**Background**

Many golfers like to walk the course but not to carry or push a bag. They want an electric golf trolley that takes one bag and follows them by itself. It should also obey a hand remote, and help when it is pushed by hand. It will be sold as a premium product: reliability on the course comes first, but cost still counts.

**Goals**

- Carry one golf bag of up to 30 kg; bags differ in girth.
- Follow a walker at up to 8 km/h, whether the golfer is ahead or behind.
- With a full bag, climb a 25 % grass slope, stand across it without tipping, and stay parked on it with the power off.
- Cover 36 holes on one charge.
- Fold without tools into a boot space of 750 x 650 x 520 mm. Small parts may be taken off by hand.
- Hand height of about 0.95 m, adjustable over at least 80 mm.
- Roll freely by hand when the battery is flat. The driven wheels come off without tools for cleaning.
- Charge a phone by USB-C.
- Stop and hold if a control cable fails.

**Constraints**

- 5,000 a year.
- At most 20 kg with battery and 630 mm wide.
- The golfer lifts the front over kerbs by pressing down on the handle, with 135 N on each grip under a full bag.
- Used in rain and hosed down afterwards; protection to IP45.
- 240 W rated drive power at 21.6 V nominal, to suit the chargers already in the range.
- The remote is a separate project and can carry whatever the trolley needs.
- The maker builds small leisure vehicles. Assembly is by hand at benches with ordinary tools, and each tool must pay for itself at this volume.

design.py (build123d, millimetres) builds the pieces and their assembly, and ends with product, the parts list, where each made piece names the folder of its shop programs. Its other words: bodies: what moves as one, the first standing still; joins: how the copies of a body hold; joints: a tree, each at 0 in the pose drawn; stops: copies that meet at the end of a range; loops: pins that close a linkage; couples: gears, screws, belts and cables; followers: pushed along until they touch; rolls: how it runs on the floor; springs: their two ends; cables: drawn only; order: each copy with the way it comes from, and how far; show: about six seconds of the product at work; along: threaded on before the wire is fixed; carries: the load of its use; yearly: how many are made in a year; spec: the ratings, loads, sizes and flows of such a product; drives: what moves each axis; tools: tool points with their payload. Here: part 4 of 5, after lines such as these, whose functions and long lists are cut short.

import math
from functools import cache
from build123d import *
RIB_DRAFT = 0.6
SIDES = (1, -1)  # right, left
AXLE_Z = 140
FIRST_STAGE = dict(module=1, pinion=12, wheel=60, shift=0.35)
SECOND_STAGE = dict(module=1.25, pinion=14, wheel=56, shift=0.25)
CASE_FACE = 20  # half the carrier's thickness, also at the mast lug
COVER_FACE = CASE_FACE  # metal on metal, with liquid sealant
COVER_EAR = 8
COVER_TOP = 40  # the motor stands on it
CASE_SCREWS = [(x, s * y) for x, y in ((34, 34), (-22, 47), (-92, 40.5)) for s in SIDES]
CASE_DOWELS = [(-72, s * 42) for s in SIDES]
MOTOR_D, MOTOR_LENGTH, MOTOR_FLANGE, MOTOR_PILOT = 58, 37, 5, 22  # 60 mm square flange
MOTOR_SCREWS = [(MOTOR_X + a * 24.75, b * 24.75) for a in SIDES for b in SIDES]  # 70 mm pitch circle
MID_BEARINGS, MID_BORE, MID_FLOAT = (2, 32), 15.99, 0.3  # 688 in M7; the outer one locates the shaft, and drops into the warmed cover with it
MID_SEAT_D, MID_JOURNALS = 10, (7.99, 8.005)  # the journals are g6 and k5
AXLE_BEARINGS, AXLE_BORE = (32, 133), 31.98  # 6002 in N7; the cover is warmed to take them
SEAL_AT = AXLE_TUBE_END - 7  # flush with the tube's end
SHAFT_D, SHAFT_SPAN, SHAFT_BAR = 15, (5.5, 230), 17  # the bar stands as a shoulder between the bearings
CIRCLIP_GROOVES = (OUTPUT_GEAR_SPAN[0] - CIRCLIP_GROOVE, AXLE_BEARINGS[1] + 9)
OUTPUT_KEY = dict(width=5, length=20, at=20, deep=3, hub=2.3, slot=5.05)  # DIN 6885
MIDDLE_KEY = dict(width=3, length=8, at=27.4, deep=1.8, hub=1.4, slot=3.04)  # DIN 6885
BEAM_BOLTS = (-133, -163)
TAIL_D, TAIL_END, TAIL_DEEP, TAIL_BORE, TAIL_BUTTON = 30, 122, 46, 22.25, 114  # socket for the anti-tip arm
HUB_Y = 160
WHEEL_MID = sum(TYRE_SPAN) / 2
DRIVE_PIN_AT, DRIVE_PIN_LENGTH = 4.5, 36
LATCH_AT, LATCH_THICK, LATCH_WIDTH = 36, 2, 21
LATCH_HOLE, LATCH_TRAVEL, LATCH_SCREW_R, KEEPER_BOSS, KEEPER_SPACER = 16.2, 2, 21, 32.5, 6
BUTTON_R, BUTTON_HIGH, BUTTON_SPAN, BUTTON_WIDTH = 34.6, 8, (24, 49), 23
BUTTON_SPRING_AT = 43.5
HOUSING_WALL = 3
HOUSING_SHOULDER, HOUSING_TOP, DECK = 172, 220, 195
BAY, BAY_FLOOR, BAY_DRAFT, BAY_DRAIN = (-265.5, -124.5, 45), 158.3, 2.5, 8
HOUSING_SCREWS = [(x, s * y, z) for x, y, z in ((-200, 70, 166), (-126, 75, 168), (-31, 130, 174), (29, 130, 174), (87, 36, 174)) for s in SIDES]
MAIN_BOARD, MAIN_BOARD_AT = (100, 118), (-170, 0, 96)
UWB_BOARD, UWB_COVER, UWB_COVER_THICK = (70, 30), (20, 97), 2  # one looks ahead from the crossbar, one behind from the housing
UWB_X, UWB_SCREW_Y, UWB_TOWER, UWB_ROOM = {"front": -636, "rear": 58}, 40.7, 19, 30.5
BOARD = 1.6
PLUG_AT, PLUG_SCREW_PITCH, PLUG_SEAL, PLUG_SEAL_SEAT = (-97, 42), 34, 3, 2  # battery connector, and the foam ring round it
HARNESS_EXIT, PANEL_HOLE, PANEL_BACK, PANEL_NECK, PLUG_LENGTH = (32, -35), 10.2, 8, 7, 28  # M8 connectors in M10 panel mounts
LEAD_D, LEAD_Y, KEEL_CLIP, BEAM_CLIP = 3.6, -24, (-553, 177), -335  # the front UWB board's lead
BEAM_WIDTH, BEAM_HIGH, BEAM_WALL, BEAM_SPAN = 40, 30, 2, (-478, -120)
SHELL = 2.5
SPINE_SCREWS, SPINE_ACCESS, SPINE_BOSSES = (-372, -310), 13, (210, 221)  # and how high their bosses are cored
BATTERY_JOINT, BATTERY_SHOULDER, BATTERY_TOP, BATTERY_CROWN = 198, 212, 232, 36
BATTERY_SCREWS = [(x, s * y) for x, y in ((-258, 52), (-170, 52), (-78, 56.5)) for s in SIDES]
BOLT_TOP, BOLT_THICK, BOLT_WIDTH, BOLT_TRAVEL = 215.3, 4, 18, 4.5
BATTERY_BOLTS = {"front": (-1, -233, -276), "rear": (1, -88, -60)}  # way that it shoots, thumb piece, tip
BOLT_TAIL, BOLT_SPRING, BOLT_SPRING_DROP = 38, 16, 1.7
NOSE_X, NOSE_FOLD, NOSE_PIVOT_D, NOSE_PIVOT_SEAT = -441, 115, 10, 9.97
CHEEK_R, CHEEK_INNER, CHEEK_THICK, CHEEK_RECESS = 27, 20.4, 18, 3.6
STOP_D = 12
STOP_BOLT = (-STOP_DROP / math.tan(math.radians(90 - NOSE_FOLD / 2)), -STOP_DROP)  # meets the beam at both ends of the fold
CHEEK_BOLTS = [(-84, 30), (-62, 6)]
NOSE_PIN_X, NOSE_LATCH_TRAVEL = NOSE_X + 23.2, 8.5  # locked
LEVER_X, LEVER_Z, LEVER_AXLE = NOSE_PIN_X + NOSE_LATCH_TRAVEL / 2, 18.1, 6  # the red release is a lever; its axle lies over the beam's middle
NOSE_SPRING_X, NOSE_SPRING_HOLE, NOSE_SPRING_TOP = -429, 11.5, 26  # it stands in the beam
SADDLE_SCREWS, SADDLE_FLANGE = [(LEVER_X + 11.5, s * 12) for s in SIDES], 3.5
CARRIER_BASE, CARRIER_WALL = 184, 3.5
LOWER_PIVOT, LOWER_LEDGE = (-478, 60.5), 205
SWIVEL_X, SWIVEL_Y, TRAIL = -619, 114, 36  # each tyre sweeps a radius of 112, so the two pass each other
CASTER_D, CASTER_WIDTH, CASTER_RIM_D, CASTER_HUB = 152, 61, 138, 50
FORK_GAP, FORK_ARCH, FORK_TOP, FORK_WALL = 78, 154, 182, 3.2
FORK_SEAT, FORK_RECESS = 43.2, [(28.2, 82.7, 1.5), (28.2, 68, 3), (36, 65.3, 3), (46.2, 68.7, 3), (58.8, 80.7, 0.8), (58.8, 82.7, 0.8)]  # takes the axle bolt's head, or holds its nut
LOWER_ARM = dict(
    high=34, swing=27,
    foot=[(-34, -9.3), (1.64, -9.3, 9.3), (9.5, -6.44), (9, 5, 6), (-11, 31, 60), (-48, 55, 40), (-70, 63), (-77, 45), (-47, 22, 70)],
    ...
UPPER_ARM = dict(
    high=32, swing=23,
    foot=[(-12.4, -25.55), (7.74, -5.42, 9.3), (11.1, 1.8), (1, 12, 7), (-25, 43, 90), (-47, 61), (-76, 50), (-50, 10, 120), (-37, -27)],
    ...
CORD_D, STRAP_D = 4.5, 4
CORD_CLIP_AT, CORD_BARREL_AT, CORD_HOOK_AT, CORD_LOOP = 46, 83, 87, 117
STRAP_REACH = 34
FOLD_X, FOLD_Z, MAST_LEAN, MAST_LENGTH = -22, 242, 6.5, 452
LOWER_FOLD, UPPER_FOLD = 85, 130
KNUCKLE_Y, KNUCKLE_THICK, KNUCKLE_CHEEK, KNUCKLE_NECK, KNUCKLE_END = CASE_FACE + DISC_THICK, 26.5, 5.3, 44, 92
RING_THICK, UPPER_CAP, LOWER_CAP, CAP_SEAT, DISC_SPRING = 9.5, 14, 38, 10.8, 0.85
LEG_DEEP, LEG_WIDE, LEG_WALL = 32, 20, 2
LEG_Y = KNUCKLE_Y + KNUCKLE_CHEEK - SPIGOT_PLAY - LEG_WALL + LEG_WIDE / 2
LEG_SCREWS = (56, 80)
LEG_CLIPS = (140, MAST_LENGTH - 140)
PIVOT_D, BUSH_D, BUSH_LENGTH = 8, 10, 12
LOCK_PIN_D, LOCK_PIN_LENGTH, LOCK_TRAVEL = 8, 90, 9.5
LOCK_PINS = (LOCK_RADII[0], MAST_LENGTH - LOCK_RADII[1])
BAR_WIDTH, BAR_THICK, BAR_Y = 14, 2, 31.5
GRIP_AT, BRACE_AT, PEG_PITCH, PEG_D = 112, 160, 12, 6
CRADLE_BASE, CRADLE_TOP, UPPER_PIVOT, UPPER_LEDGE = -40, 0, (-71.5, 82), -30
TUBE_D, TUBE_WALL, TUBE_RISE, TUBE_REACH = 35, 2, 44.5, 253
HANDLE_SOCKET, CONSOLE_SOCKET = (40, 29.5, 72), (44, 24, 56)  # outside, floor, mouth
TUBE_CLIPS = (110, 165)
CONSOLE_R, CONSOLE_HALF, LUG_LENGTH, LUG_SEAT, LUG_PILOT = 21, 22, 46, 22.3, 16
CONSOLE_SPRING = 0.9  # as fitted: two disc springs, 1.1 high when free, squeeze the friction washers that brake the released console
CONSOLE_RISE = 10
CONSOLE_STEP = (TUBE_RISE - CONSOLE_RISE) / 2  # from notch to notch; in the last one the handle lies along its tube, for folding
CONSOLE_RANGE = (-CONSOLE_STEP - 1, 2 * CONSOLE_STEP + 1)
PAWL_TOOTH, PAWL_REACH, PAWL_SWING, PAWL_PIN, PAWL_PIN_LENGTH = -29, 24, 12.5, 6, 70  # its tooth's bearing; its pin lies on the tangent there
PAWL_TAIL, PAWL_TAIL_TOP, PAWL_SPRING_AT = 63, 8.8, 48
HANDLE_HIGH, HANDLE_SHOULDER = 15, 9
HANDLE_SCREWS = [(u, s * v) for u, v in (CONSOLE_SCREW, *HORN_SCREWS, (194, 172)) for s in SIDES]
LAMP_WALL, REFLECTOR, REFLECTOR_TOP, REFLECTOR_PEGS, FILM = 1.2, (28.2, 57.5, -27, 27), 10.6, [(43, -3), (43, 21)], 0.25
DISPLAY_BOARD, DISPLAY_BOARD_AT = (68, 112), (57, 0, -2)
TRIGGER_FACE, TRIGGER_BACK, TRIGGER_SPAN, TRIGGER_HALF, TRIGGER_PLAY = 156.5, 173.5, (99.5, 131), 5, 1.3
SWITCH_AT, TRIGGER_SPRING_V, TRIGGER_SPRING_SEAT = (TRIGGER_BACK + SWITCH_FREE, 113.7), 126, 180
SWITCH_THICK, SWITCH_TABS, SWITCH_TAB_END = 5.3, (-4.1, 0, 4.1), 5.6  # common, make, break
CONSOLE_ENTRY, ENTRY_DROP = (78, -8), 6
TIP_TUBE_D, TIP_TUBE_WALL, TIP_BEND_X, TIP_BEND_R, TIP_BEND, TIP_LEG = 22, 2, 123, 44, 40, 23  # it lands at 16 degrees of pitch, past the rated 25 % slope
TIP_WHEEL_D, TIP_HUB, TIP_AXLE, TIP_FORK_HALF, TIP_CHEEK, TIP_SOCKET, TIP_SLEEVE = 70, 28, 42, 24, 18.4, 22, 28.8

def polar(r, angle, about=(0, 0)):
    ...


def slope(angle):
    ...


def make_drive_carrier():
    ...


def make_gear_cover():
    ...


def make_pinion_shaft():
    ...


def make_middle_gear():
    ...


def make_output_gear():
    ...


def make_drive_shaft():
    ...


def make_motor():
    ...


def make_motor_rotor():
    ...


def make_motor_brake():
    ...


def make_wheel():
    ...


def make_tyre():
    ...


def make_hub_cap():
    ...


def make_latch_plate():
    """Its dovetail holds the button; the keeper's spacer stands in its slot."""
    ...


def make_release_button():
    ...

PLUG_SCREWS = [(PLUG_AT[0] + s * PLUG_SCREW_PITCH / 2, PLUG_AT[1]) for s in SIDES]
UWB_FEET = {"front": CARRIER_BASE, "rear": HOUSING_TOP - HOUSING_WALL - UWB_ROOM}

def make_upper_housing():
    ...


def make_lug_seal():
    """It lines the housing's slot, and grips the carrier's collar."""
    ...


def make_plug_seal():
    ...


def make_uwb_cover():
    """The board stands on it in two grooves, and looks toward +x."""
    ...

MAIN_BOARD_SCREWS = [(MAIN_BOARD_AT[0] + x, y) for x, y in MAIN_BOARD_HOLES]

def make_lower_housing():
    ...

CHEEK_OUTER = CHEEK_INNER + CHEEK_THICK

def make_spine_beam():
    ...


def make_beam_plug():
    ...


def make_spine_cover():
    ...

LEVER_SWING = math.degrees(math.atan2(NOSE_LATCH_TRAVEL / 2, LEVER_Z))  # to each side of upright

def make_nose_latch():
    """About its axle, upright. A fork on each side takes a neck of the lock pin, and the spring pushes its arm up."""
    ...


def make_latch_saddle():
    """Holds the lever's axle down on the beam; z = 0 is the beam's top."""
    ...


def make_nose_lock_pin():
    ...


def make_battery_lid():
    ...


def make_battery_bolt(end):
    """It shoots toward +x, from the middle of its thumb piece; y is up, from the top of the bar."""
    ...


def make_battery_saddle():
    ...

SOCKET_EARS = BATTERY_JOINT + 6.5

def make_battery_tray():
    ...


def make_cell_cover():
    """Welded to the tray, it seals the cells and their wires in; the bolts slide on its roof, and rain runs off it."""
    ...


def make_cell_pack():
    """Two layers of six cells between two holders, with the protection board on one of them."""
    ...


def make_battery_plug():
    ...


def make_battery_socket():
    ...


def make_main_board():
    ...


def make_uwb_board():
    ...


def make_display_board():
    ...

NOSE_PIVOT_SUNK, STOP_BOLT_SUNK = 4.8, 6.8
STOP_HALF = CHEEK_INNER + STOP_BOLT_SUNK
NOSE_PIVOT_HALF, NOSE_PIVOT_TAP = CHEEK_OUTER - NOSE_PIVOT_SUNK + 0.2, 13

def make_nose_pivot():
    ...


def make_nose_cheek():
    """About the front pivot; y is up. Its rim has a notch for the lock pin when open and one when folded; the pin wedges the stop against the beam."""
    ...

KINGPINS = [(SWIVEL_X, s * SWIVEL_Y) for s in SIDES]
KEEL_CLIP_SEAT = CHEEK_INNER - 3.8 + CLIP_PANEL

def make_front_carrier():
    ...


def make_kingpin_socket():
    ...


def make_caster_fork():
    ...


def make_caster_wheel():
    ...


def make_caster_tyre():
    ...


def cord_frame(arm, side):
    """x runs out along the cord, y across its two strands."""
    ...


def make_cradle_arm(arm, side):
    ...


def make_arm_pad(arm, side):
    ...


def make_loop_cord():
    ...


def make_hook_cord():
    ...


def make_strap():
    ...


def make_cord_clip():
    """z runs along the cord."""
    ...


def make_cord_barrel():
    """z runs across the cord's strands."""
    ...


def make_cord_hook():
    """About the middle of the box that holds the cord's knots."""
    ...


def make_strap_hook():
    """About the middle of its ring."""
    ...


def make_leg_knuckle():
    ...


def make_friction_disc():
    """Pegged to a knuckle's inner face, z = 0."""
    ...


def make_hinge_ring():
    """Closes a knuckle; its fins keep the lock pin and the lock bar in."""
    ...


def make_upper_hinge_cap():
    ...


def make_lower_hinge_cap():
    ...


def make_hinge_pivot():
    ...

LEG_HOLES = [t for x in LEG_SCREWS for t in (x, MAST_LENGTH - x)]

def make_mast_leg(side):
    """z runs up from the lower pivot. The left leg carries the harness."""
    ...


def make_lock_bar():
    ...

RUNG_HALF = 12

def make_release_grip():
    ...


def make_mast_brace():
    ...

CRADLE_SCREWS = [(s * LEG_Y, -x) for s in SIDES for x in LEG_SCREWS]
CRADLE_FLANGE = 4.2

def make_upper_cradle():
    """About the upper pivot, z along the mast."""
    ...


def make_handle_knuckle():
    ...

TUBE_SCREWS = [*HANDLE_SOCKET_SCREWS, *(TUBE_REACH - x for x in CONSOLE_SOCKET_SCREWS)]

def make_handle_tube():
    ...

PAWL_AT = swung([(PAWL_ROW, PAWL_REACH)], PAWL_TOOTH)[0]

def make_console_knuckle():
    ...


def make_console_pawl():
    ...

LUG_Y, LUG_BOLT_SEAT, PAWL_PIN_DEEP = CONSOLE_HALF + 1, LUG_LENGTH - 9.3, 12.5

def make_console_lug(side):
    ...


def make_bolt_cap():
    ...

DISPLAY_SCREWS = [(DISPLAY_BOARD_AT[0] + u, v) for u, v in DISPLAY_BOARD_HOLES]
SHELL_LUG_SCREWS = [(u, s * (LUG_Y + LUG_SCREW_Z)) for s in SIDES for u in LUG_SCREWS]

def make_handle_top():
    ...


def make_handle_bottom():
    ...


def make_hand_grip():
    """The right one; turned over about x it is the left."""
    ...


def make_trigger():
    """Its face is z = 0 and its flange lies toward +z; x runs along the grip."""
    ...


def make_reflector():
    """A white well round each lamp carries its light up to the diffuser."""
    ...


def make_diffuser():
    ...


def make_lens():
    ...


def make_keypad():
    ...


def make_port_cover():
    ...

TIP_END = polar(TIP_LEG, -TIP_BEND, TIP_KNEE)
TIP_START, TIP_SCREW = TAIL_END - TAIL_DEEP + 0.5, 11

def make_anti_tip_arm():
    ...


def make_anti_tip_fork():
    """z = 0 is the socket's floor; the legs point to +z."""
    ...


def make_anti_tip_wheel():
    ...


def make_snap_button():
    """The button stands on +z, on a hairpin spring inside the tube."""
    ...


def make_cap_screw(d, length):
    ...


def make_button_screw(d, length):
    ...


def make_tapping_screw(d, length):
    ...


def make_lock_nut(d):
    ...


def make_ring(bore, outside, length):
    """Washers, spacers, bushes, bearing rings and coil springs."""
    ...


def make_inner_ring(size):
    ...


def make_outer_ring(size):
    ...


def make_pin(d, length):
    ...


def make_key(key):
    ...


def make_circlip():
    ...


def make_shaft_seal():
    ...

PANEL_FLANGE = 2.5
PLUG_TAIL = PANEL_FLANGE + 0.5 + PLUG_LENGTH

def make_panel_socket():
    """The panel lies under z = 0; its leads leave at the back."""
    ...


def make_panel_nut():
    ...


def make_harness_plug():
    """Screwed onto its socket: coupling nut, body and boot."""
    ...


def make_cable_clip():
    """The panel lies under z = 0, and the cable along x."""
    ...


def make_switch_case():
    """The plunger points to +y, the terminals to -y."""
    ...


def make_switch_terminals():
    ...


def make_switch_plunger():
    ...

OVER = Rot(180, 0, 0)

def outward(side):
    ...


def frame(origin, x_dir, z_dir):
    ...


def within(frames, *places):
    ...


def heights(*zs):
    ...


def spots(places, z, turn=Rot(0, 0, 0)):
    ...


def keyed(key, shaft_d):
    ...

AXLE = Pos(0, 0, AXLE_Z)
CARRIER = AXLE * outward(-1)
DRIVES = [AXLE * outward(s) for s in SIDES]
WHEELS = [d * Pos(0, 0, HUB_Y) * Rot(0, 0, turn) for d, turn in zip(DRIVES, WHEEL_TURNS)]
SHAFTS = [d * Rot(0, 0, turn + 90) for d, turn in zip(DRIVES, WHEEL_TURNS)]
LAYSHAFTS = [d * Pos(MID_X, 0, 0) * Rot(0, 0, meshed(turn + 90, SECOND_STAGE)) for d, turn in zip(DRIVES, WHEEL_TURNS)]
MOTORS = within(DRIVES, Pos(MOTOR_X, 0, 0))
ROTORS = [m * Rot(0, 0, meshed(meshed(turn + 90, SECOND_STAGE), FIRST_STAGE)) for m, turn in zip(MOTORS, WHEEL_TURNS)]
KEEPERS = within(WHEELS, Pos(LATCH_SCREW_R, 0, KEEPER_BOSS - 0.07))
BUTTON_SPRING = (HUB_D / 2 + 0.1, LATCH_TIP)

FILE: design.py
BUTTON_SPRINGS = within(WHEELS, frame((BUTTON_SPRING[0], 0, BUTTON_SPRING_AT), (0, 0, 1), (1, 0, 0)))
BOLTS = {end: Pos(thumb, 0, BOLT_TOP) * Rot(0, 0, 90 - 90 * way) for end, (way, thumb, _) in BATTERY_BOLTS.items()}
BOLT_SPRINGS = within(BOLTS.values(), frame((-BOLT_TAIL, 0, -BOLT_SPRING_DROP), (0, 1, 0), (-1, 0, 0)))
UWB_COVERS = [Pos(UWB_X[end], 0, UWB_FEET[end]) * Rot(0, 0, turn) for end, turn in (("front", 180), ("rear", 0))]
UWB_BOARDS = within(UWB_COVERS, frame((-BOARD / 2, 0, UWB_BOARD[1] / 2), (0, 1, 0), (1, 0, 0)))
NOSE = Pos(NOSE_X, 0, AXLE_Z)
LEVER = AXLE * Pos(LEVER_X, 0, LEVER_Z) * Rot(0, LEVER_SWING, 0)
NOSE_SPRING = AXLE * Pos(NOSE_SPRING_X, 0, BEAM_WALL - BEAM_HIGH / 2)
NOSE_SPRING_LENGTH = NOSE_SPRING_TOP + BEAM_HIGH / 2 - BEAM_WALL
SWIVELS = spots(KINGPINS, 0)
CASTERS = [f * Pos(TRAIL, 0, CASTER_D / 2) * outward(s) for f, s in zip(SWIVELS, SIDES)]
LOWER_ARMS = [Pos(LOWER_PIVOT[0], s * LOWER_PIVOT[1], LOWER_LEDGE) for s in SIDES]
STRAPS = [arm * cord_frame(LOWER_ARM, s) for arm, s in zip(LOWER_ARMS, SIDES)]
STRAP_RING = STRAP_REACH + LOWER_ARM["cord"][2] / 2 - STRAP_D / 2 + 6.5
STRAP_HOOKS = [Pos((strap * Pos(STRAP_RING, 0, 0)).position) * Rot(90 - 90 * s, 0, 0) * Rot(0, 0, 55) for strap, s in zip(STRAPS, SIDES)]
BAG_CORD_Z = LOWER_LEDGE + LOWER_ARM["cord"][0][2] + 2
BAG_CORD_HALF = [(-613, 88.3, -0.75, -0.66), (-625, 77.7, -0.75, -0.66), (-644, 45, -0.35, -1)]  # x, y and heading
BAG_CORD = [*BAG_CORD_HALF, (-651, 0, 0, -1), *((x, -y, -dx, dy) for x, y, dx, dy in reversed(BAG_CORD_HALF))]
CORD_SLEEVES = [frame((x, s * y, BAG_CORD_Z), (0, 0, 1), (-dx, -s * dy, 0)) for x, y, dx, dy in BAG_CORD_HALF[1:2] for s in SIDES]

MAST = Pos(FOLD_X, 0, FOLD_Z) * Rot(0, MAST_LEAN, 0)
HEAD = MAST * Pos(0, 0, MAST_LENGTH)
KNUCKLES = [end * frame((0, s * KNUCKLE_Y, 0), (0, 0, way), (0, s, 0)) for end, way in ((MAST, 1), (HEAD, -1)) for s in SIDES]
CAP_FOOT = KNUCKLE_THICK + RING_THICK
LEG_SCREW_PLACES = [MAST * frame((way * LEG_DEEP / 2, s * LEG_Y, t), (0, 1, 0), (way, 0, 0))
                    for s in SIDES for way, holes in ((1, LEG_HOLES), (-1, LEG_SCREWS)) for t in holes]
RUNG = lambda t: MAST * frame((0, 0, t), (0, 0, 1), (1, 0, 0))
GRIP_SPRING = MAST * Pos(0, 0, GRIP_AT + RUNG_HALF)
GRIP_SPRING_LENGTH = BRACE_AT - GRIP_AT - 2 * RUNG_HALF
CRADLE_SEATS = [HEAD * frame((-LEG_DEEP / 2 - CRADLE_FLANGE + (CRADLE_BASE - t - 3) * slope(RIB_DRAFT), y, t), (0, 1, 0), (-1, 0, 0)) for y, t in CRADLE_SCREWS]
UPPER_ARMS = [HEAD * Pos(UPPER_PIVOT[0], s * UPPER_PIVOT[1], UPPER_LEDGE) for s in SIDES]
CORDS = [arm * cord_frame(UPPER_ARM, s) for arm, s in zip(UPPER_ARMS, SIDES)]
TUBE = Pos(HEAD.position) * Rot(0, -TUBE_RISE, 0)
CONSOLE = Pos((TUBE * Pos(TUBE_REACH, 0, 0)).position) * Rot(0, -CONSOLE_RISE, 0)
LUGS = [CONSOLE * outward(s) * Pos(0, 0, LUG_Y) for s in SIDES]
HANDLE = CONSOLE * Pos(0, 0, LUG_SEAT + HANDLE_HIGH)
SWITCHES = [HANDLE * frame((SWITCH_AT[0], s * SWITCH_AT[1], 0), (0, s, 0), (0, 0, s)) * Pos(0, 0, -SWITCH_THICK / 2) for s in SIDES]
TRIGGER_SPRINGS = [HANDLE * frame((TRIGGER_FACE + 2, s * TRIGGER_SPRING_V, 0), (0, 1, 0), (1, 0, 0)) for s in SIDES]
TRIGGER_SPRING_LENGTH = TRIGGER_SPRING_SEAT - TRIGGER_FACE - 2.1
PAWL_SPRING, PAWL_SPRING_LENGTH = CONSOLE * Pos(PAWL_SPRING_AT, 0, PAWL_TAIL_TOP), LUG_SEAT - PAWL_TAIL_TOP
PAWL = CONSOLE * Pos(PAWL_AT[0], 0, PAWL_AT[1])
PANEL_SOCKETS = [Pos(*HARNESS_EXIT, HOUSING_TOP), HANDLE * Pos(*CONSOLE_ENTRY, -HANDLE_HIGH - ENTRY_DROP) * OVER]
CLIPS = [*(MAST * frame((LEG_DEEP / 2, -LEG_Y, t), (0, 0, 1), (1, 0, 0)) for t in LEG_CLIPS), *(TUBE * Pos(x, 0, -TUBE_D / 2) * OVER for x in TUBE_CLIPS),
         frame((BEAM_CLIP, -BEAM_WIDTH / 2, AXLE_Z), (-1, 0, 0), (0, -1, 0)), frame((KEEL_CLIP[0], -KEEL_CLIP_SEAT, KEEL_CLIP[1]), (-0.8, 0, 0.6), (0, -1, 0))]
TIP_WAY = Vector(*polar(1, -TIP_BEND)).rotate(Axis.X, 90)
TIP_FORK = frame((TIP_END[0], 0, TIP_END[1]), Vector(0, 1, 0).cross(TIP_WAY), TIP_WAY)
TIP_WHEEL = TIP_FORK * Pos(0, 0, TIP_AXLE) * outward(1)

# piece: wire, outside diameter, active coils, free length, fitted length
SPRINGS = {
    "Button spring": (0.5, 5.6, 4, 12, BUTTON_SPRING[1] - BUTTON_SPRING[0]),
    "Bolt spring": (0.45, 4.6, 12, 22, BOLT_SPRING - 0.1),
    "Nose spring": (0.9, 9.4, 7, 48, NOSE_SPRING_LENGTH),
    "Grip spring": (0.9, 10, 7, 35, GRIP_SPRING_LENGTH),
    "Pawl spring": (0.8, 7, 6, 17, PAWL_SPRING_LENGTH),
    "Trigger spring": (0.5, 4.6, 14, 26, TRIGGER_SPRING_LENGTH),
}


def make_spring(name):
    wire, outside, _, _, fitted = SPRINGS[name]
    return make_ring(outside - 2 * wire, outside, fitted)


def at(piece, places):
    return [place * piece for place in places]


if __name__ == "__main__":
    assembly = Compound(children=[
        CARRIER * make_drive_carrier(),  # Drive carrier-1
        *at(make_gear_cover(), DRIVES),  # Gear cover
        *at(make_pin(4, 12), within(DRIVES, *spots(CASE_DOWELS, CASE_FACE - 6))),  # Case dowel
        *at(make_cap_screw(4, 20), within(DRIVES, *spots(CASE_SCREWS, COVER_FACE + COVER_EAR))),  # Case screw
        *at(make_motor(), MOTORS),  # Motor
        *at(make_motor_rotor(), ROTORS),  # Motor rotor
        *at(make_motor_brake(), MOTORS),  # Motor brake
        *at(make_cap_screw(4, 12), within(DRIVES, *spots(MOTOR_SCREWS, COVER_TOP + MOTOR_FLANGE))),  # Motor screw
        *at(make_pinion_shaft(), LAYSHAFTS),  # Pinion shaft
        *at(make_middle_gear(), LAYSHAFTS),  # Middle gear
        *at(make_key(MIDDLE_KEY), within(LAYSHAFTS, keyed(MIDDLE_KEY, MID_SEAT_D))),  # Middle key
        *at(make_inner_ring("688"), within(LAYSHAFTS, *heights(*MID_BEARINGS))),  # Layshaft bearing inner
        *at(make_outer_ring("688"), within(LAYSHAFTS, *heights(*MID_BEARINGS))),  # Layshaft bearing outer
        *at(make_drive_shaft(), SHAFTS),  # Drive shaft
        *at(make_output_gear(), SHAFTS),  # Output gear
        *at(make_key(OUTPUT_KEY), within(SHAFTS, keyed(OUTPUT_KEY, SHAFT_D))),  # Output key
        *at(make_circlip(), within(SHAFTS, *heights(CIRCLIP_GROOVES[0] + 0.1, CIRCLIP_GROOVES[1]))),  # Circlip
        *at(make_inner_ring("6002"), within(SHAFTS, *heights(*AXLE_BEARINGS))),  # Axle bearing inner
        *at(make_outer_ring("6002"), within(SHAFTS, *heights(*AXLE_BEARINGS))),  # Axle bearing outer

        *at(make_shaft_seal(), within(DRIVES, *heights(SEAL_AT))),  # Shaft seal
        *at(make_ring(3, 5, DRIVE_PIN_LENGTH), within(SHAFTS, frame((-DRIVE_PIN_LENGTH / 2, 0, HUB_Y + DRIVE_PIN_AT), (0, 1, 0), (1, 0, 0)))),  # Drive pin
        *at(make_wheel(), WHEELS),  # Wheel
        *at(make_tyre(), WHEELS),  # Tyre
        *at(make_hub_cap(), within(WHEELS, *heights(WHEEL_MID))),  # Hub cap
        *at(make_latch_plate(), within(WHEELS, *heights(LATCH_AT))),  # Latch plate
        *at(make_release_button(), within(WHEELS, frame((BUTTON_R, 0, 0), (0, 0, 1), (1, 0, 0)))),  # Release button
        *at(make_spring("Button spring"), BUTTON_SPRINGS),  # Button spring
        *at(make_ring(3.2, 6, KEEPER_SPACER), KEEPERS),  # Keeper spacer
        *at(make_tapping_screw(2.9, 13), within(KEEPERS, *heights(KEEPER_SPACER))),  # Keeper screw
        Location() * make_upper_housing(),  # Upper housing-1
        Location() * make_lower_housing(),  # Lower housing-1
        *at(make_tapping_screw(4.2, 16), [Pos(x, y, z - 3) * OVER for x, y, z in HOUSING_SCREWS]),  # Housing screw
        Pos(MAIN_BOARD_AT) * make_main_board(),  # Main board-1
        *at(make_uwb_board(), UWB_BOARDS),  # UWB board
        *at(make_uwb_cover(), UWB_COVERS),  # UWB cover
        *at(make_tapping_screw(2.9, 9.5), spots(MAIN_BOARD_SCREWS, MAIN_BOARD_AT[2] + BOARD)
            + within(UWB_COVERS, *spots([(0, s * UWB_SCREW_Y) for s in SIDES], UWB_TOWER - SHELL, OVER))),  # Board screw
        Location() * make_lug_seal(),  # Lug seal-1
        Pos(0, 0, DECK - PLUG_SEAL_SEAT) * make_plug_seal(),  # Plug seal-1
        Pos(*PLUG_AT) * make_battery_plug(),  # Battery plug-1
        Pos(*PLUG_AT) * make_battery_socket(),  # Battery socket-1
        *at(make_tapping_screw(2.9, 9.5), spots(PLUG_SCREWS, DECK - 13, OVER) + spots(PLUG_SCREWS, SOCKET_EARS + 2)),  # Connector screw
        *at(make_panel_socket(), PANEL_SOCKETS),  # Harness socket
        *at(make_panel_nut(), [place * Pos(0, 0, -wall) * OVER for place, wall in zip(PANEL_SOCKETS, (HOUSING_WALL, SHELL))]),  # Socket nut
        *at(make_harness_plug(), PANEL_SOCKETS),  # Harness plug
        *at(make_cable_clip(), CLIPS),  # Cable clip
        AXLE * make_spine_beam(),  # Spine beam-1
        *at(make_cap_screw(6, 50), within([CARRIER], *spots([(x, 0) for x in BEAM_BOLTS], BEAM_WIDTH / 2))),  # Beam bolt
        *at(make_lock_nut(6), within([CARRIER], *spots([(x, 0) for x in BEAM_BOLTS], -BEAM_WIDTH / 2, OVER))),  # Beam nut
        Location() * make_spine_cover(),  # Spine cover-1
        *at(make_tapping_screw(6.3, 19), spots([(x, 0) for x in SPINE_SCREWS], AXLE_Z + BEAM_HIGH / 2 - BEAM_WALL, OVER)),  # Spine screw
        AXLE * frame((BEAM_SPAN[0], 0, 0), (0, 1, 0), (-1, 0, 0)) * make_beam_plug(),  # Beam plug-1
        Location() * make_battery_tray(),  # Battery tray-1
        Location() * make_battery_lid(),  # Battery lid-1
        Location() * make_battery_saddle(),  # Battery saddle-1
        Location() * make_cell_pack(),  # Cell pack-1
        Location() * make_cell_cover(),  # Cell cover-1
        *at(make_tapping_screw(2.9, 13), spots(BATTERY_SCREWS, BATTERY_JOINT + 2.5, OVER)),  # Battery screw
        BOLTS["front"] * outward(-1) * make_battery_bolt("front"),  # Front battery bolt-1
        BOLTS["rear"] * outward(-1) * make_battery_bolt("rear"),  # Rear battery bolt-1
        *at(make_spring("Bolt spring"), BOLT_SPRINGS),  # Bolt spring
        NOSE * outward(1) * make_nose_pivot(),  # Nose pivot-1
        *at(make_ring(6.4, 12, 1.6), [NOSE * outward(s) * Pos(0, 0, NOSE_PIVOT_HALF) for s in SIDES]),  # Nose washer
        *at(make_button_screw(6, 12), [NOSE * outward(s) * Pos(0, 0, NOSE_PIVOT_HALF + 1.6) for s in SIDES]),  # Nose screw
        AXLE * Pos(NOSE_PIN_X, 0, 0) * outward(1) * make_nose_lock_pin(),  # Nose lock pin-1
        LEVER * make_nose_latch(),  # Nose latch-1
        AXLE * Pos(LEVER_X, 0, BEAM_HIGH / 2) * make_latch_saddle(),  # Latch saddle-1
        *at(make_tapping_screw(4.2, 9.5), within([AXLE], *spots(SADDLE_SCREWS, BEAM_HIGH / 2 + SADDLE_FLANGE), Pos(NOSE_SPRING_X, 0, -BEAM_HIGH / 2) * OVER)),  # Latch screw
        NOSE_SPRING * make_spring("Nose spring"),  # Nose spring-1
        *at(make_nose_cheek(), [NOSE * Pos(0, s * (CHEEK_INNER + CHEEK_THICK / 2), 0) * outward(-1) for s in SIDES]),  # Nose cheek
        Location() * make_front_carrier(),  # Front carrier-1
        *at(make_ring(6.4, 12, 1.6), within([NOSE * outward(-1)], *spots(CHEEK_BOLTS, CHEEK_OUTER), *spots(CHEEK_BOLTS, -CHEEK_OUTER, OVER))),  # Cheek washer
        *at(make_cap_screw(6, 90), within([NOSE * outward(-1)], *spots(CHEEK_BOLTS, CHEEK_OUTER + 1.6))),  # Cheek bolt
        *at(make_lock_nut(6), within([NOSE * outward(-1)], *spots(CHEEK_BOLTS, -CHEEK_OUTER - 1.6, OVER))),  # Cheek nut
        NOSE * outward(-1) * Pos(*STOP_BOLT, -STOP_HALF) * make_ring(8.2, STOP_D, 2 * STOP_HALF),  # Stop spacer-1
        NOSE * outward(-1) * Pos(*STOP_BOLT, CHEEK_OUTER - STOP_BOLT_SUNK) * make_cap_screw(8, 75),  # Stop bolt-1
        NOSE * outward(-1) * Pos(*STOP_BOLT, STOP_BOLT_SUNK - CHEEK_OUTER) * OVER * make_lock_nut(8),  # Stop nut-1
        *at(make_kingpin_socket(), within(SWIVELS, *heights(CARRIER_BASE))),  # Kingpin socket
        *at(make_button_screw(10, 40), within(SWIVELS, Pos(0, 0, FORK_ARCH) * OVER)),  # Kingpin
        *at(make_inner_ring("6000"), within(SWIVELS, *heights(FORK_ARCH, FORK_TOP - 8))),  # Swivel bearing inner
        *at(make_outer_ring("6000"), within(SWIVELS, *heights(FORK_ARCH, FORK_TOP - 8))),  # Swivel bearing outer
        *at(make_ring(10.2, 15, FORK_TOP - FORK_ARCH - 16), within(SWIVELS, *heights(FORK_ARCH + 8))),  # Swivel spacer
        *at(make_caster_fork(), SWIVELS),  # Caster fork
        *at(make_caster_wheel(), CASTERS),  # Caster wheel
        *at(make_caster_tyre(), CASTERS),  # Caster tyre
        *at(make_inner_ring("608"), within(CASTERS, *heights(CASTER_HUB / 2 - 7, -CASTER_HUB / 2))),  # Caster bearing inner
        *at(make_outer_ring("608"), within(CASTERS, *heights(CASTER_HUB / 2 - 7, -CASTER_HUB / 2))),  # Caster bearing outer
        *at(make_ring(8.2, 12, CASTER_HUB - 14), within(CASTERS, *heights(7 - CASTER_HUB / 2))),  # Hub spacer
        *at(make_ring(8.2, 12, (FORK_GAP - CASTER_HUB) / 2), within(CASTERS, *heights(CASTER_HUB / 2, -FORK_GAP / 2))),  # Fork spacer
        *at(make_cap_screw(8, 100), within(CASTERS, *heights(FORK_SEAT))),  # Caster axle
        *at(make_lock_nut(8), within(CASTERS, Pos(0, 0, -FORK_SEAT) * OVER)),  # Caster nut
        LOWER_ARMS[0] * make_cradle_arm(LOWER_ARM, 1),  # Right lower arm-1
        LOWER_ARMS[1] * make_cradle_arm(LOWER_ARM, -1),  # Left lower arm-1
        LOWER_ARMS[0] * make_arm_pad(LOWER_ARM, 1),  # Right lower pad-1
        LOWER_ARMS[1] * make_arm_pad(LOWER_ARM, -1),  # Left lower pad-1
        *at(make_strap(), STRAPS),  # Strap
        *at(make_strap_hook(), STRAP_HOOKS),  # Strap hook
        *at(make_ring(4.5, 9, 16), CORD_SLEEVES),  # Cord sleeve
        *at(make_cap_screw(5, 16), within(LOWER_ARMS + UPPER_ARMS, *heights(4))),  # Arm screw
        *at(make_lock_nut(5), within(LOWER_ARMS + UPPER_ARMS, Pos(0, 0, -3.5) * OVER)),  # Arm nut
        *at(make_ring(PIVOT_D, BUSH_D, BUSH_LENGTH), within([end * outward(s) for end in (MAST, HEAD) for s in SIDES], *heights(CASE_FACE - BUSH_LENGTH))),  # Hinge bush
        *at(make_hinge_pivot(), within([MAST, HEAD], outward(1))),  # Hinge pivot
        *at(make_leg_knuckle(), KNUCKLES),  # Leg knuckle
        *at(make_friction_disc(), KNUCKLES),  # Friction disc
        *at(make_hinge_ring(), within(KNUCKLES, *heights(KNUCKLE_THICK))),  # Hinge ring
        *at(make_lower_hinge_cap(), within(KNUCKLES[:2], *heights(CAP_FOOT))),  # Lower hinge cap
        *at(make_upper_hinge_cap(), within(KNUCKLES[2:], *heights(CAP_FOOT))),  # Upper hinge cap
        *at(make_ring(6.2, 12.5, DISC_SPRING), within(KNUCKLES, *heights(CAP_FOOT + CAP_SEAT))),  # Hinge spring washer
        *at(make_ring(5.3, 10, 1), within(KNUCKLES, *heights(CAP_FOOT + CAP_SEAT + DISC_SPRING))),  # Hinge washer
        *at(make_button_screw(5, 10), within(KNUCKLES, *heights(CAP_FOOT + CAP_SEAT + DISC_SPRING + 1))),  # Hinge screw
        MAST * Pos(0, LEG_Y, 0) * make_mast_leg(1),  # Right leg-1
        MAST * Pos(0, -LEG_Y, 0) * make_mast_leg(-1),  # Left leg-1
        *at(make_button_screw(5, 8), LEG_SCREW_PLACES),  # Leg screw
        *at(make_lock_bar(), [MAST * frame((0, s * BAR_Y, 0), (0, 0, 1), (0, s, 0)) for s in SIDES]),  # Lock bar
        *at(make_pin(LOCK_PIN_D, LOCK_PIN_LENGTH), [MAST * Pos(0, -LOCK_PIN_LENGTH / 2, t) * outward(1) for t in LOCK_PINS]),  # Lock pin
        RUNG(GRIP_AT) * make_release_grip(),  # Release grip-1
        RUNG(BRACE_AT) * make_mast_brace(),  # Mast brace-1
        GRIP_SPRING * make_spring("Grip spring"),  # Grip spring-1
        HEAD * make_upper_cradle(),  # Upper cradle-1
        *at(make_ring(5.3, 10, 1), CRADLE_SEATS),  # Cradle washer
        *at(make_button_screw(5, 12), within(CRADLE_SEATS, *heights(1))),  # Cradle screw
        UPPER_ARMS[0] * make_cradle_arm(UPPER_ARM, 1),  # Right upper arm-1
        UPPER_ARMS[1] * make_cradle_arm(UPPER_ARM, -1),  # Left upper arm-1
        UPPER_ARMS[0] * make_arm_pad(UPPER_ARM, 1),  # Right upper pad-1
        UPPER_ARMS[1] * make_arm_pad(UPPER_ARM, -1),  # Left upper pad-1
        CORDS[0] * make_loop_cord(),  # Loop cord-1
        CORDS[1] * make_hook_cord(),  # Hook cord-1
        *at(make_cord_clip(), within(CORDS, frame((CORD_CLIP_AT, 0, 0), (0, 1, 0), (1, 0, 0)))),  # Cord clip
        CORDS[0] * Pos(CORD_BARREL_AT, 0, 0) * outward(1) * make_cord_barrel(),  # Cord barrel-1
        CORDS[1] * Pos(CORD_HOOK_AT, 0, 0) * make_cord_hook(),  # Cord hook-1
        TUBE * outward(-1) * make_handle_knuckle(),  # Handle knuckle-1
        TUBE * make_handle_tube(),  # Handle tube-1
        TUBE * Pos(TUBE_REACH, 0, 0) * outward(-1) * Rot(0, 0, 180) * make_console_knuckle(),  # Console knuckle-1
        *at(make_tapping_screw(4.2, 9.5), [TUBE * Pos(x, 0, -socket[0] / 2) * OVER for x, socket in zip(TUBE_SCREWS, [HANDLE_SOCKET] * 2 + [CONSOLE_SOCKET] * 2)]),  # Tube screw
        CONSOLE * outward(-1) * make_console_pawl(),  # Console pawl-1
        PAWL * outward(1) * Pos(0, 0, -PAWL_PIN_LENGTH / 2) * make_pin(PAWL_PIN, PAWL_PIN_LENGTH),  # Pawl pin-1
        PAWL_SPRING * make_spring("Pawl spring"),  # Pawl spring-1
        LUGS[0] * make_console_lug(-1),  # Right console lug-1
        LUGS[1] * make_console_lug(1),  # Left console lug-1
        *at(make_ring(LUG_PILOT, 40, 1), within(LUGS, *heights(-1))),  # Friction washer
        *at(make_ring(7.2, 14, CONSOLE_SPRING), within(LUGS, *heights(LUG_BOLT_SEAT))),  # Console washer
        LUGS[0] * Pos(0, 0, LUG_BOLT_SEAT + CONSOLE_SPRING) * make_cap_screw(6, 130),  # Console bolt-1
        LUGS[1] * Pos(0, 0, LUG_BOLT_SEAT + CONSOLE_SPRING) * make_lock_nut(6),  # Console nut-1
        *at(make_bolt_cap(), within(LUGS, *heights(LUG_LENGTH))),  # Bolt cap
        HANDLE * make_handle_bottom(),  # Handle bottom-1
        HANDLE * make_handle_top(),  # Handle top-1
        *at(make_button_screw(5, 10), within([HANDLE], *spots(SHELL_LUG_SCREWS, -HANDLE_HIGH + SHELL + 1.5))),  # Lug screw
        *at(make_tapping_screw(3.5, 13), within([HANDLE], *spots(HANDLE_SCREWS, -4.5, OVER))),  # Handle screw
        HANDLE * Pos(DISPLAY_BOARD_AT) * make_display_board(),  # Display board-1
        *at(make_tapping_screw(2.9, 9.5), within([HANDLE], *spots(DISPLAY_SCREWS, DISPLAY_BOARD_AT[2] + BOARD))),  # Display screw
        HANDLE * make_reflector(),  # Reflector-1
        HANDLE * Pos(0, 0, REFLECTOR_TOP) * make_diffuser(),  # Diffuser-1
        HANDLE * make_lens(),  # Lens-1
        HANDLE * make_keypad(),  # Keypad-1
        HANDLE * make_port_cover(),  # Port cover-1
        *at(make_hand_grip(), [HANDLE, HANDLE * OVER]),  # Hand grip
        *at(make_trigger(), [HANDLE * frame((TRIGGER_FACE, 0, 0), (0, s, 0), (1, 0, 0)) for s in SIDES]),  # Trigger
        *at(make_spring("Trigger spring"), TRIGGER_SPRINGS),  # Trigger spring
        *at(make_switch_case(), SWITCHES),  # Trigger switch
        *at(make_switch_plunger(), SWITCHES),  # Switch plunger
        *at(make_switch_terminals(), SWITCHES),  # Switch terminals
        Location() * make_anti_tip_arm(),  # Anti-tip arm-1
        CARRIER * Pos(TAIL_BUTTON, 0, 0) * make_snap_button(),  # Snap button-1
        TIP_FORK * make_anti_tip_fork(),  # Anti-tip fork-1
        TIP_FORK * Pos(0, 0, -TIP_SCREW) * outward(-1) * Pos(0, 0, TIP_TUBE_D / 2 + 3.7) * make_tapping_screw(4.2, 9.5),  # Fork screw-1
        TIP_WHEEL * make_anti_tip_wheel(),  # Anti-tip wheel-1
        TIP_WHEEL * Pos(0, 0, -TIP_SLEEVE / 2) * make_ring(6.1, 8, TIP_SLEEVE),  # Anti-tip sleeve-1
        TIP_WHEEL * Pos(0, 0, TIP_CHEEK) * make_button_screw(6, 45),  # Anti-tip axle-1
        TIP_WHEEL * OVER * Pos(0, 0, TIP_CHEEK) * make_lock_nut(6),  # Anti-tip nut-1
    ])


# ---- Product

GRAPHITE, CARBON, BLACK, RED, PALE = "#3d3e40 plastic", "#2c2d30 plastic", "#1d1d1f plastic", "#e02222 plastic", "#c4c5c7 plastic"
CAST_PAINT, RED_PAINT, GUNMETAL, WHITE = "#3d3e40 paint", "#e02222 paint", "#6a6d6b paint", "#f2f2f0 plastic"
NYLON, CASTING, PROFILE, GEAR_STEEL, ACETAL = "PA6-GF30", "aluminium A380", "aluminium 6063-T6", "case-hardening steel 16MnCr5", "acetal (POM)"
WHEEL_PLASTIC, SHELL_PLASTIC, CELL_PLASTIC = "PP-GF30", "PC-ABS", "PC-ABS V0"
PIN_STEEL, TURNING_STEEL, STAINLESS = "stainless steel 420", "stainless steel 303", "stainless steel 304"
TYRE_RUBBER = "TPE"  # a styrenic grade, which fuses to polypropylene
MADE = {
    (CASTING, CAST_PAINT): ["Drive carrier", "Leg knuckle", "Handle knuckle", "Console knuckle", "Right console lug", "Left console lug"],
    (CASTING, RED_PAINT): ["Nose latch", "Console pawl"],
    (CASTING, "aluminium"): ["Gear cover"],
    (GEAR_STEEL, "steel"): ["Pinion shaft", "Middle gear", "Output gear"],
    (PIN_STEEL, "stainless steel"): ["Drive shaft", "Hinge pivot", "Nose lock pin"],
    (TURNING_STEEL, "stainless steel"): ["Nose pivot", "Kingpin socket"],
    (STAINLESS, "stainless steel"): ["Latch plate", "Lock bar", *SPRINGS],
    (PROFILE, GUNMETAL): ["Spine beam", "Right leg", "Left leg", "Handle tube", "Anti-tip arm"],
    (WHEEL_PLASTIC, GRAPHITE): ["Wheel", "Caster wheel"],
    (TYRE_RUBBER, "#3a3a3b plastic"): ["Tyre", "Caster tyre"],
    ("rubber EPDM", "black rubber"): ["Hub cap", "Bolt cap", "Lug seal"],
    ("foam", "black rubber"): ["Plug seal"],
    ("PA6", GRAPHITE): ["Friction disc"],
    ("TPE", "#414244 plastic"): ["Hand grip", "Right lower pad", "Left lower pad", "Right upper pad", "Left upper pad"],
    (SHELL_PLASTIC, GRAPHITE): ["Upper housing", "Lower housing", "UWB cover"],
    (SHELL_PLASTIC, CARBON): ["Spine cover"],
    (CELL_PLASTIC, CARBON): ["Battery lid", "Battery tray", "Cell cover"],
    (SHELL_PLASTIC, "#d9d9d7 paint"): ["Battery saddle"],
    (NYLON, GRAPHITE): ["Front carrier", "Nose cheek", "Caster fork", "Upper cradle", "Right lower arm", "Left lower arm", "Right upper arm", "Left upper arm",
                        "Hinge ring", "Upper hinge cap", "Mast brace", "Handle top", "Handle bottom", "Anti-tip fork", "Cord clip", "Cord barrel", "Cord hook", "Latch saddle"],
    (NYLON, "#5a5c5c plastic"): ["Lower hinge cap"],
    (NYLON, PALE): ["Strap hook"],
    (ACETAL, RED): ["Release button", "Front battery bolt", "Rear battery bolt", "Trigger"],
    (NYLON, RED): ["Release grip"],
    ("PC", "#0c0c0e plastic"): ["Lens"],  # smoked
    ("PC", WHITE): ["Reflector", "Diffuser"],
    ("silicone", PALE): ["Keypad", "Port cover"],
    ("FR4", "green plastic"): ["Main board", "UWB board", "Display board"],
}
# Steel screws are black zinc-plated against the weather, and those that go into metal without a lock nut carry a locking patch
STANDARD = {
    "ISO4762 M4x20": ["Case screw"], "ISO4762 M4x12": ["Motor screw"], "ISO4762 M5x16": ["Arm screw"], "ISO4762 M6x50": ["Beam bolt"],
    "ISO4762 M6x130": ["Console bolt"], "ISO4762 M8x100": ["Caster axle"],
    "ISO7380 M5x8": ["Leg screw"], "ISO7380 M5x10": ["Lug screw", "Hinge screw"], "ISO7380 M5x12": ["Cradle screw"],
    "ISO7380 M6x12": ["Nose screw"], "ISO7380 M6x45": ["Anti-tip axle"], "ISO4762 M6x90": ["Cheek bolt"], "ISO4762 M8x75": ["Stop bolt"], "ISO7380 M10x40": ["Kingpin"],
    "TAPPING 2.9x9.5": ["Connector screw", "Board screw", "Display screw"], "TAPPING 2.9x13": ["Keeper screw", "Battery screw"],
    "TAPPING 3.5x13": ["Handle screw"], "TAPPING 4.2x9.5": ["Tube screw", "Fork screw", "Latch screw"], "TAPPING 4.2x16": ["Housing screw"], "TAPPING 6.3x19": ["Spine screw"],
    "ISO7040 M5": ["Arm nut"], "ISO7040 M6": ["Beam nut", "Cheek nut", "Console nut", "Anti-tip nut"], "ISO7040 M8": ["Stop nut", "Caster nut"],
    "ISO7089 M5": ["Hinge washer", "Cradle washer"], "ISO7089 M6": ["Nose washer", "Cheek washer"], "ISO2338 4x12": ["Case dowel"],
    **{f"BEARING {size}": [f"{name} bearing {ring}" for ring in ("inner", "outer")] for name, size in (("Layshaft", 688), ("Axle", 6002), ("Swivel", 6000), ("Caster", 608))},
}


def bought(name, material, finish, grams=None, **more):
    return {"bought": name, "material": material, "finish": finish, **({"grams": grams} if grams else {}), **more}


def thread(male, d, pitch, z0, z1):
    return {"male": male, "d": d, "pitch": pitch, "from": [0, 0, z0], "to": [0, 0, z1]}


MOTOR = "brushless motor 21.6 V 120 W (240 W peak), 3400 rpm, 60 mm flange, Hall sensors, 12 teeth cut on its shaft, with spring-applied brake 0.7 N m, 21.6 V 7 W"
SWITCH = "sealed ultra-subminiature microswitch 18.5 x 6.5 x 5.3, 1.4 mm overtravel, 1 A 24 V, solder"
PANEL_SOCKET = "M8 panel socket, 6 poles 1.5 A, IP67, with sealing ring, nut and leads"
TIP_UNIT = "polyurethane wheel 70 x 24, plain bore, with axle sleeve 6 x 8 x 28.8"
UNITS = {
    "Motor": bought(MOTOR, "steel", "black paint", 430),
    "Motor rotor": bought(MOTOR, "steel", "steel", 150),
    "Motor brake": bought(MOTOR, "steel", "zinc steel", 170),
    "Middle key": bought("parallel key DIN6885 A 3 x 3 x 8, steel C45", "steel", "steel"),
    "Output key": bought("parallel key DIN6885 A 5 x 5 x 20, steel C45", "steel", "steel"),
    "Circlip": bought("shaft circlip DIN 471 15 x 1", "spring steel", "blackened steel", flexible=True),
    "Shaft seal": bought("rotary shaft seal 15 x 32 x 7, type A, nbr", "rubber NBR", "black rubber", 8),
    "Drive pin": bought("slotted spring pin ISO 8752 5 x 36, stainless", "stainless steel", "stainless steel"),
    "Lock pin": bought("hardened dowel pin 8 m6 x 90, stainless, ISO 8734", "stainless steel", "stainless steel"),
    "Hinge bush": bought("wrapped composite bush 8 x 10 x 12", "bronze", "bronze"),
    "Pawl pin": bought("dowel pin 6 h8 x 70, stainless, ISO 2338", "stainless steel", "stainless steel"),
    "Hinge spring washer": bought("disc spring washer DIN 2093 A 12.5 x 6.2 x 0.7, stainless", "stainless steel", "stainless steel"),
    "Swivel spacer": bought("stainless steel spacer 10.2 x 15 x 12", "stainless steel", "stainless steel"),
    "Stop spacer": bought("stainless steel spacer 8.2 x 12 x 54.4", "stainless steel", "stainless steel"),
    "Keeper spacer": bought("aluminium round spacer M3 x 6, plain, outside 6", "aluminium", "aluminium"),
    "Console washer": bought("disc spring washer DIN 2093 A 14 x 7.2 x 0.8, stainless", "stainless steel", "stainless steel"),
    "Hub spacer": bought("aluminium spacer 8.2 x 12 x 36", "aluminium", "aluminium"),
    "Fork spacer": bought("aluminium spacer 8.2 x 12 x 14", "aluminium", BLACK),
    "Friction washer": bought("fibre friction washer 16 x 40 x 1", "fibre", BLACK),
    "Beam plug": bought("ribbed tube plug 40 x 30, for a 2 mm wall", "LDPE", BLACK, 4.5),
    "Harness socket": bought(PANEL_SOCKET, "brass", "nickel", 7, threads=[thread(True, 10, 0.75, 0, -PANEL_BACK), thread(True, 8, 1, PANEL_FLANGE, PANEL_FLANGE + PANEL_NECK)]),
    "Socket nut": bought(PANEL_SOCKET, "brass", "nickel", 1.7, threads=[thread(False, 10, 0.75, 0, 3)]),
    "Harness plug": bought("M8 plug, 6 poles 1.5 A, IP67, moulded on its cable", "pa6", BLACK, 6, threads=[thread(False, 8, 1, PLUG_TAIL - PLUG_LENGTH, PANEL_FLANGE + PANEL_NECK)]),
    "Cable clip": bought("push-in cable clip for a 4 mm cable, 4.8 mm hole, 2 mm panel", "pa6", BLACK, 0.35, flexible=True),
    "Cell pack": bought("lithium-ion cell pack 6S2P 21700, 21.6 V 10 Ah, with 40 A protection board and thermistor", "steel", "#2f6fb5 plastic", 1150),
    "Battery plug": bought("blade battery connector, 3 poles 40 A, plug", "pbt", BLACK, 12),
    "Battery socket": bought("blade battery connector, 3 poles 40 A, socket", "pbt", BLACK, 12),
    "Trigger switch": bought(SWITCH, "pbt", BLACK, 0.8),
    "Switch terminals": bought(SWITCH, "brass", "silver-plated", 0.08),

    "Switch plunger": bought(SWITCH, "pbt", RED, 0.02),
    "Loop cord": bought("elastic cord 4.5 mm, closed to a loop", "rubber", GRAPHITE, 5),
    "Hook cord": bought("elastic cord 4.5 mm, knotted at both ends", "rubber", GRAPHITE, 4),
    "Strap": bought("elastic cord 4 mm, closed to a loop", "rubber", PALE, 2),
    "Cord sleeve": bought("crimp sleeve for 4.5 mm elastic cord", "aluminium", "#dcdcdc paint", 2),
    "Snap button": bought("tube snap button 6 mm, single, for 18 mm tube", "spring steel", "stainless steel", 4, flexible=True),
    "Anti-tip wheel": bought(TIP_UNIT, "polyurethane", BLACK, 75),
    "Anti-tip sleeve": bought(TIP_UNIT, "stainless steel", "stainless steel", 5),
}


def named(piece, *numbers):
    return [f"{piece}-{n}" for n in numbers]


def one(*pieces):
    return [f"{piece}-1" for piece in pieces]


def share(k, each, *pieces):
    """Side k's copies of pieces that come each to a side."""
    return [f"{piece}-{(k - 1) * each + n}" for piece in pieces for n in range(1, each + 1)]


def every(count, *pieces):
    return share(1, count, *pieces)


def point(place, x=0, y=0, z=0):
    return [round(v, 3) for v in (place * Pos(x, y, z)).position]


def way(place, x=0, y=0, z=0):
    return [round(v, 5) for v in (place * Pos(x, y, z)).position - place.position]


def joint(name, kind, on, moves, place, axis, **more):
    return {"name": name, "type": kind, "on": on, "moves": moves, "at": point(place), "axis": axis, **more}


def stop(name, value, a, b):
    return {"joint": name, "at": value, "between": [a, b]}


def spring(copy, place, start, end):
    return {"copy": copy, "from": [start, point(place)], "to": [end, point(place, z=SPRINGS[copy.rpartition("-")[0]][4])]}


def put(copies, come=None, travel=0, **more):
    return {"put": [copies] if isinstance(copies, str) else copies, **({"from": come, "travel": travel} if come else {}), **more}


def group(name, steps, come=None, travel=0, **more):
    return [{"group": name, "steps": steps}, put("@" + name, come, travel, **more)]


UP, DOWN, FORE, AFT, RIGHT, LEFT = [0, 0, 1], [0, 0, -1], [-1, 0, 0], [1, 0, 0], [0, 1, 0], [0, -1, 0]
PAIR = [(1, "right", 1), (2, "left", -1)]
SECOND_RATIO, FIRST_RATIO = (stage["wheel"] / stage["pinion"] for stage in (SECOND_STAGE, FIRST_STAGE))
FOLD_OPEN, PAWL_OPEN = {"fold release": LOCK_TRAVEL}, {"console release": PAWL_SWING}

bodies = {
    "frame": one("Drive carrier"),
    "battery": one("Battery tray", "Battery lid", "Battery saddle", "Cell pack", "Cell cover", "Battery socket") + every(6, "Battery screw") + named("Connector screw", 3, 4)
    + every(2, "Bolt spring"),
    "front bolt": one("Front battery bolt"),
    "rear bolt": one("Rear battery bolt"),
    "nose latch": one("Nose lock pin"),
    "nose lever": one("Nose latch"),
    "nose": one("Front carrier", "Stop spacer", "Stop bolt", "Stop nut", "UWB board", "UWB cover") + named("Board screw", 5, 6) + ["Cable clip-6"] + every(4, "Swivel bearing inner", "Cheek washer")
    + every(2, "Nose cheek", "Cheek bolt", "Cheek nut", "Kingpin socket", "Kingpin", "Swivel spacer", "Arm screw", "Arm nut", "Cord sleeve"),
    "mast": one("Right leg", "Left leg", "Mast brace", "Grip spring", "Upper cradle") + every(2, "Hinge pivot", "Lower hinge cap", "Upper hinge cap", "Cable clip")
    + every(4, "Leg knuckle", "Friction disc", "Hinge ring", "Hinge spring washer", "Hinge washer", "Hinge screw", "Cradle washer", "Cradle screw") + every(12, "Leg screw") + share(2, 2, "Arm screw", "Arm nut"),
    "lock": one("Release grip") + every(2, "Lock bar", "Lock pin"),
    "tube": one("Handle knuckle", "Handle tube", "Console knuckle") + every(4, "Tube screw") + every(2, "Friction washer") + share(2, 2, "Hinge bush", "Cable clip"),
    "pawl": one("Console pawl"),
    "handle": one("Right console lug", "Left console lug", "Console bolt", "Console nut", "Handle bottom", "Handle top", "Display board", "Lens", "Keypad", "Port cover")
    + one("Reflector", "Diffuser", "Pawl pin", "Pawl spring") + share(2, 1, "Harness socket", "Socket nut", "Harness plug")
    + every(2, "Console washer", "Bolt cap", "Hand grip", "Trigger spring", "Trigger switch", "Switch terminals") + every(4, "Lug screw") + every(len(HANDLE_SCREWS), "Handle screw") + every(5, "Display screw"),
    "anti-tip wheel": one("Anti-tip wheel"),
}
joints = [
    joint("lower fold", "hinge", "frame", "mast", MAST, LEFT, range=[0, LOWER_FOLD], after={**FOLD_OPEN, "nose latch": NOSE_LATCH_TRAVEL, "front fold": NOSE_FOLD},
          holds_by=["Lock pin-1", "Drive carrier-1"], lifted=True),
    joint("fold release", "slide", "mast", "lock", RUNG(GRIP_AT), way(MAST, z=1), range=[0, LOCK_TRAVEL]),
    joint("upper fold", "hinge", "mast", "tube", HEAD, RIGHT, range=[0, UPPER_FOLD], after={**FOLD_OPEN, **PAWL_OPEN, "console": 2 * CONSOLE_STEP},
          holds_by=["Lock pin-2", "Handle knuckle-1"]),
    joint("console", "hinge", "tube", "handle", CONSOLE, LEFT, range=list(CONSOLE_RANGE), after=PAWL_OPEN, holds_by=["Console pawl-1", "Console knuckle-1"]),  # its washers brake it with 5 N m
    joint("console release", "hinge", "handle", "pawl", PAWL, LEFT, range=[0, PAWL_SWING]),
    joint("nose lever", "hinge", "frame", "nose lever", LEVER, LEFT, range=[0, round(2 * LEVER_SWING, 1)]),
    joint("nose latch", "slide", "frame", "nose latch", AXLE * Pos(NOSE_PIN_X, 0, 0), AFT, range=[0, NOSE_LATCH_TRAVEL]),
    joint("front fold", "hinge", "frame", "nose", NOSE, LEFT, range=[0, NOSE_FOLD], after={"nose latch": NOSE_LATCH_TRAVEL}, holds_by=["Nose lock pin-1", "Nose cheek-2"], lifted=True),
    joint("battery", "slide", "frame", "battery", Pos(sum(BAY[:2]) / 2, 0, DECK), UP, range=[0, 60], comes_out=True, after={"front bolt": BOLT_TRAVEL, "rear bolt": BOLT_TRAVEL},
          holds_by=["Rear battery bolt-1", "Drive carrier-1"]),
    *(joint(f"{end} bolt", "slide", "battery", f"{end} bolt", place, way(place, x=-1), range=[0, BOLT_TRAVEL]) for end, place in BOLTS.items()),
    joint("anti-tip axle", "hinge", "frame", "anti-tip wheel", TIP_WHEEL, RIGHT),
]
stops = [
    *(stop("lower fold", angle, "Lock pin-1", "Drive carrier-1") for angle in (0, LOWER_FOLD)),
    *(stop("upper fold", angle, "Lock pin-2", "Handle knuckle-1") for angle in (0, UPPER_FOLD)),
    stop("fold release", 0, "Lock pin-1", "Drive carrier-1"), stop("fold release", LOCK_TRAVEL, "Release grip-1", "Right leg-1"),
    *(stop("console", angle, "Handle bottom-1", "Console knuckle-1") for angle in CONSOLE_RANGE),
    stop("console release", 0, "Console pawl-1", "Console knuckle-1"), stop("console release", PAWL_SWING, "Console pawl-1", "Handle bottom-1"),
    *(stop("front fold", angle, "Stop spacer-1", "Spine beam-1") for angle in (0, NOSE_FOLD)),
    stop("nose latch", 0, "Nose lock pin-1", "Nose cheek-2"), stop("nose latch", NOSE_LATCH_TRAVEL, "Nose lock pin-1", "Spine beam-1"),
    stop("battery", 0, "Battery tray-1", "Upper housing-1"),
    *(stop(f"{end} bolt", travel, f"{end.title()} battery bolt-1", "Battery lid-1") for end in BOLTS for travel in (0, BOLT_TRAVEL)),
]
loops = [{"between": ["nose lever", "nose latch"], "type": "slot", "at": [NOSE_PIN_X, 0, AXLE_Z], "axis": LEFT, "along": way(LEVER, z=1)}]
springs = [spring("Grip spring-1", GRIP_SPRING, "lock", "mast"), spring("Nose spring-1", NOSE_SPRING, "frame", "nose lever"), spring("Pawl spring-1", PAWL_SPRING, "pawl", "handle"),
           *(spring(f"Bolt spring-{k}", place, f"{end} bolt", "battery") for k, (end, place) in enumerate(zip(BOLTS, BOLT_SPRINGS), 1))]
joins = [
    ["Battery saddle-1", "Battery lid-1", "glue"], ["Cell pack-1", "Battery tray-1", "glue"], ["Lens-1", "Handle top-1", "glue"], ["Port cover-1", "Handle top-1", "press"],
    ["Nose pivot-1", "Spine beam-1", "press"], ["Beam plug-1", "Spine beam-1", "press"], ["Snap button-1", "Anti-tip arm-1", "snap"], ["Snap button-1", "Drive carrier-1", "snap"],
    ["Keypad-1", "Handle top-1", "press"], ["Reflector-1", "Display board-1", "press"], ["Diffuser-1", "Reflector-1", "glue"],
    ["Cell cover-1", "Battery tray-1", "weld"], ["Battery socket-1", "Battery tray-1", "glue"],  # welded by ultrasound, and potted
    ["Lug seal-1", "Upper housing-1", "glue"], ["Plug seal-1", "Upper housing-1", "glue"],
    *([f"Friction disc-{n}", f"Leg knuckle-{n}", "press"] for n in range(1, 5)),
    # the cords and straps are loops through two holes of their arm, and through their hook's ring
    ["Loop cord-1", "Right upper arm-1", "tie"], ["Hook cord-1", "Left upper arm-1", "tie"], ["Cord hook-1", "Hook cord-1", "tie"],
    ["Cord clip-1", "Loop cord-1", "press"], ["Cord clip-2", "Hook cord-1", "press"], ["Cord barrel-1", "Loop cord-1", "press"],
    *([bush, "Drive carrier-1", "press"] for bush in named("Hinge bush", 1, 2)), *([bush, "Handle knuckle-1", "press"] for bush in named("Hinge bush", 3, 4)),
    *([dowel, "Drive carrier-1", "press"] for dowel in every(4, "Case dowel")),
    *([clip, panel, "snap"] for clip, panel in zip(every(6, "Cable clip"), one("Left leg", "Left leg", "Handle tube", "Handle tube", "Spine beam", "Front carrier"))),
]
couples, drives, followers = [], [], []
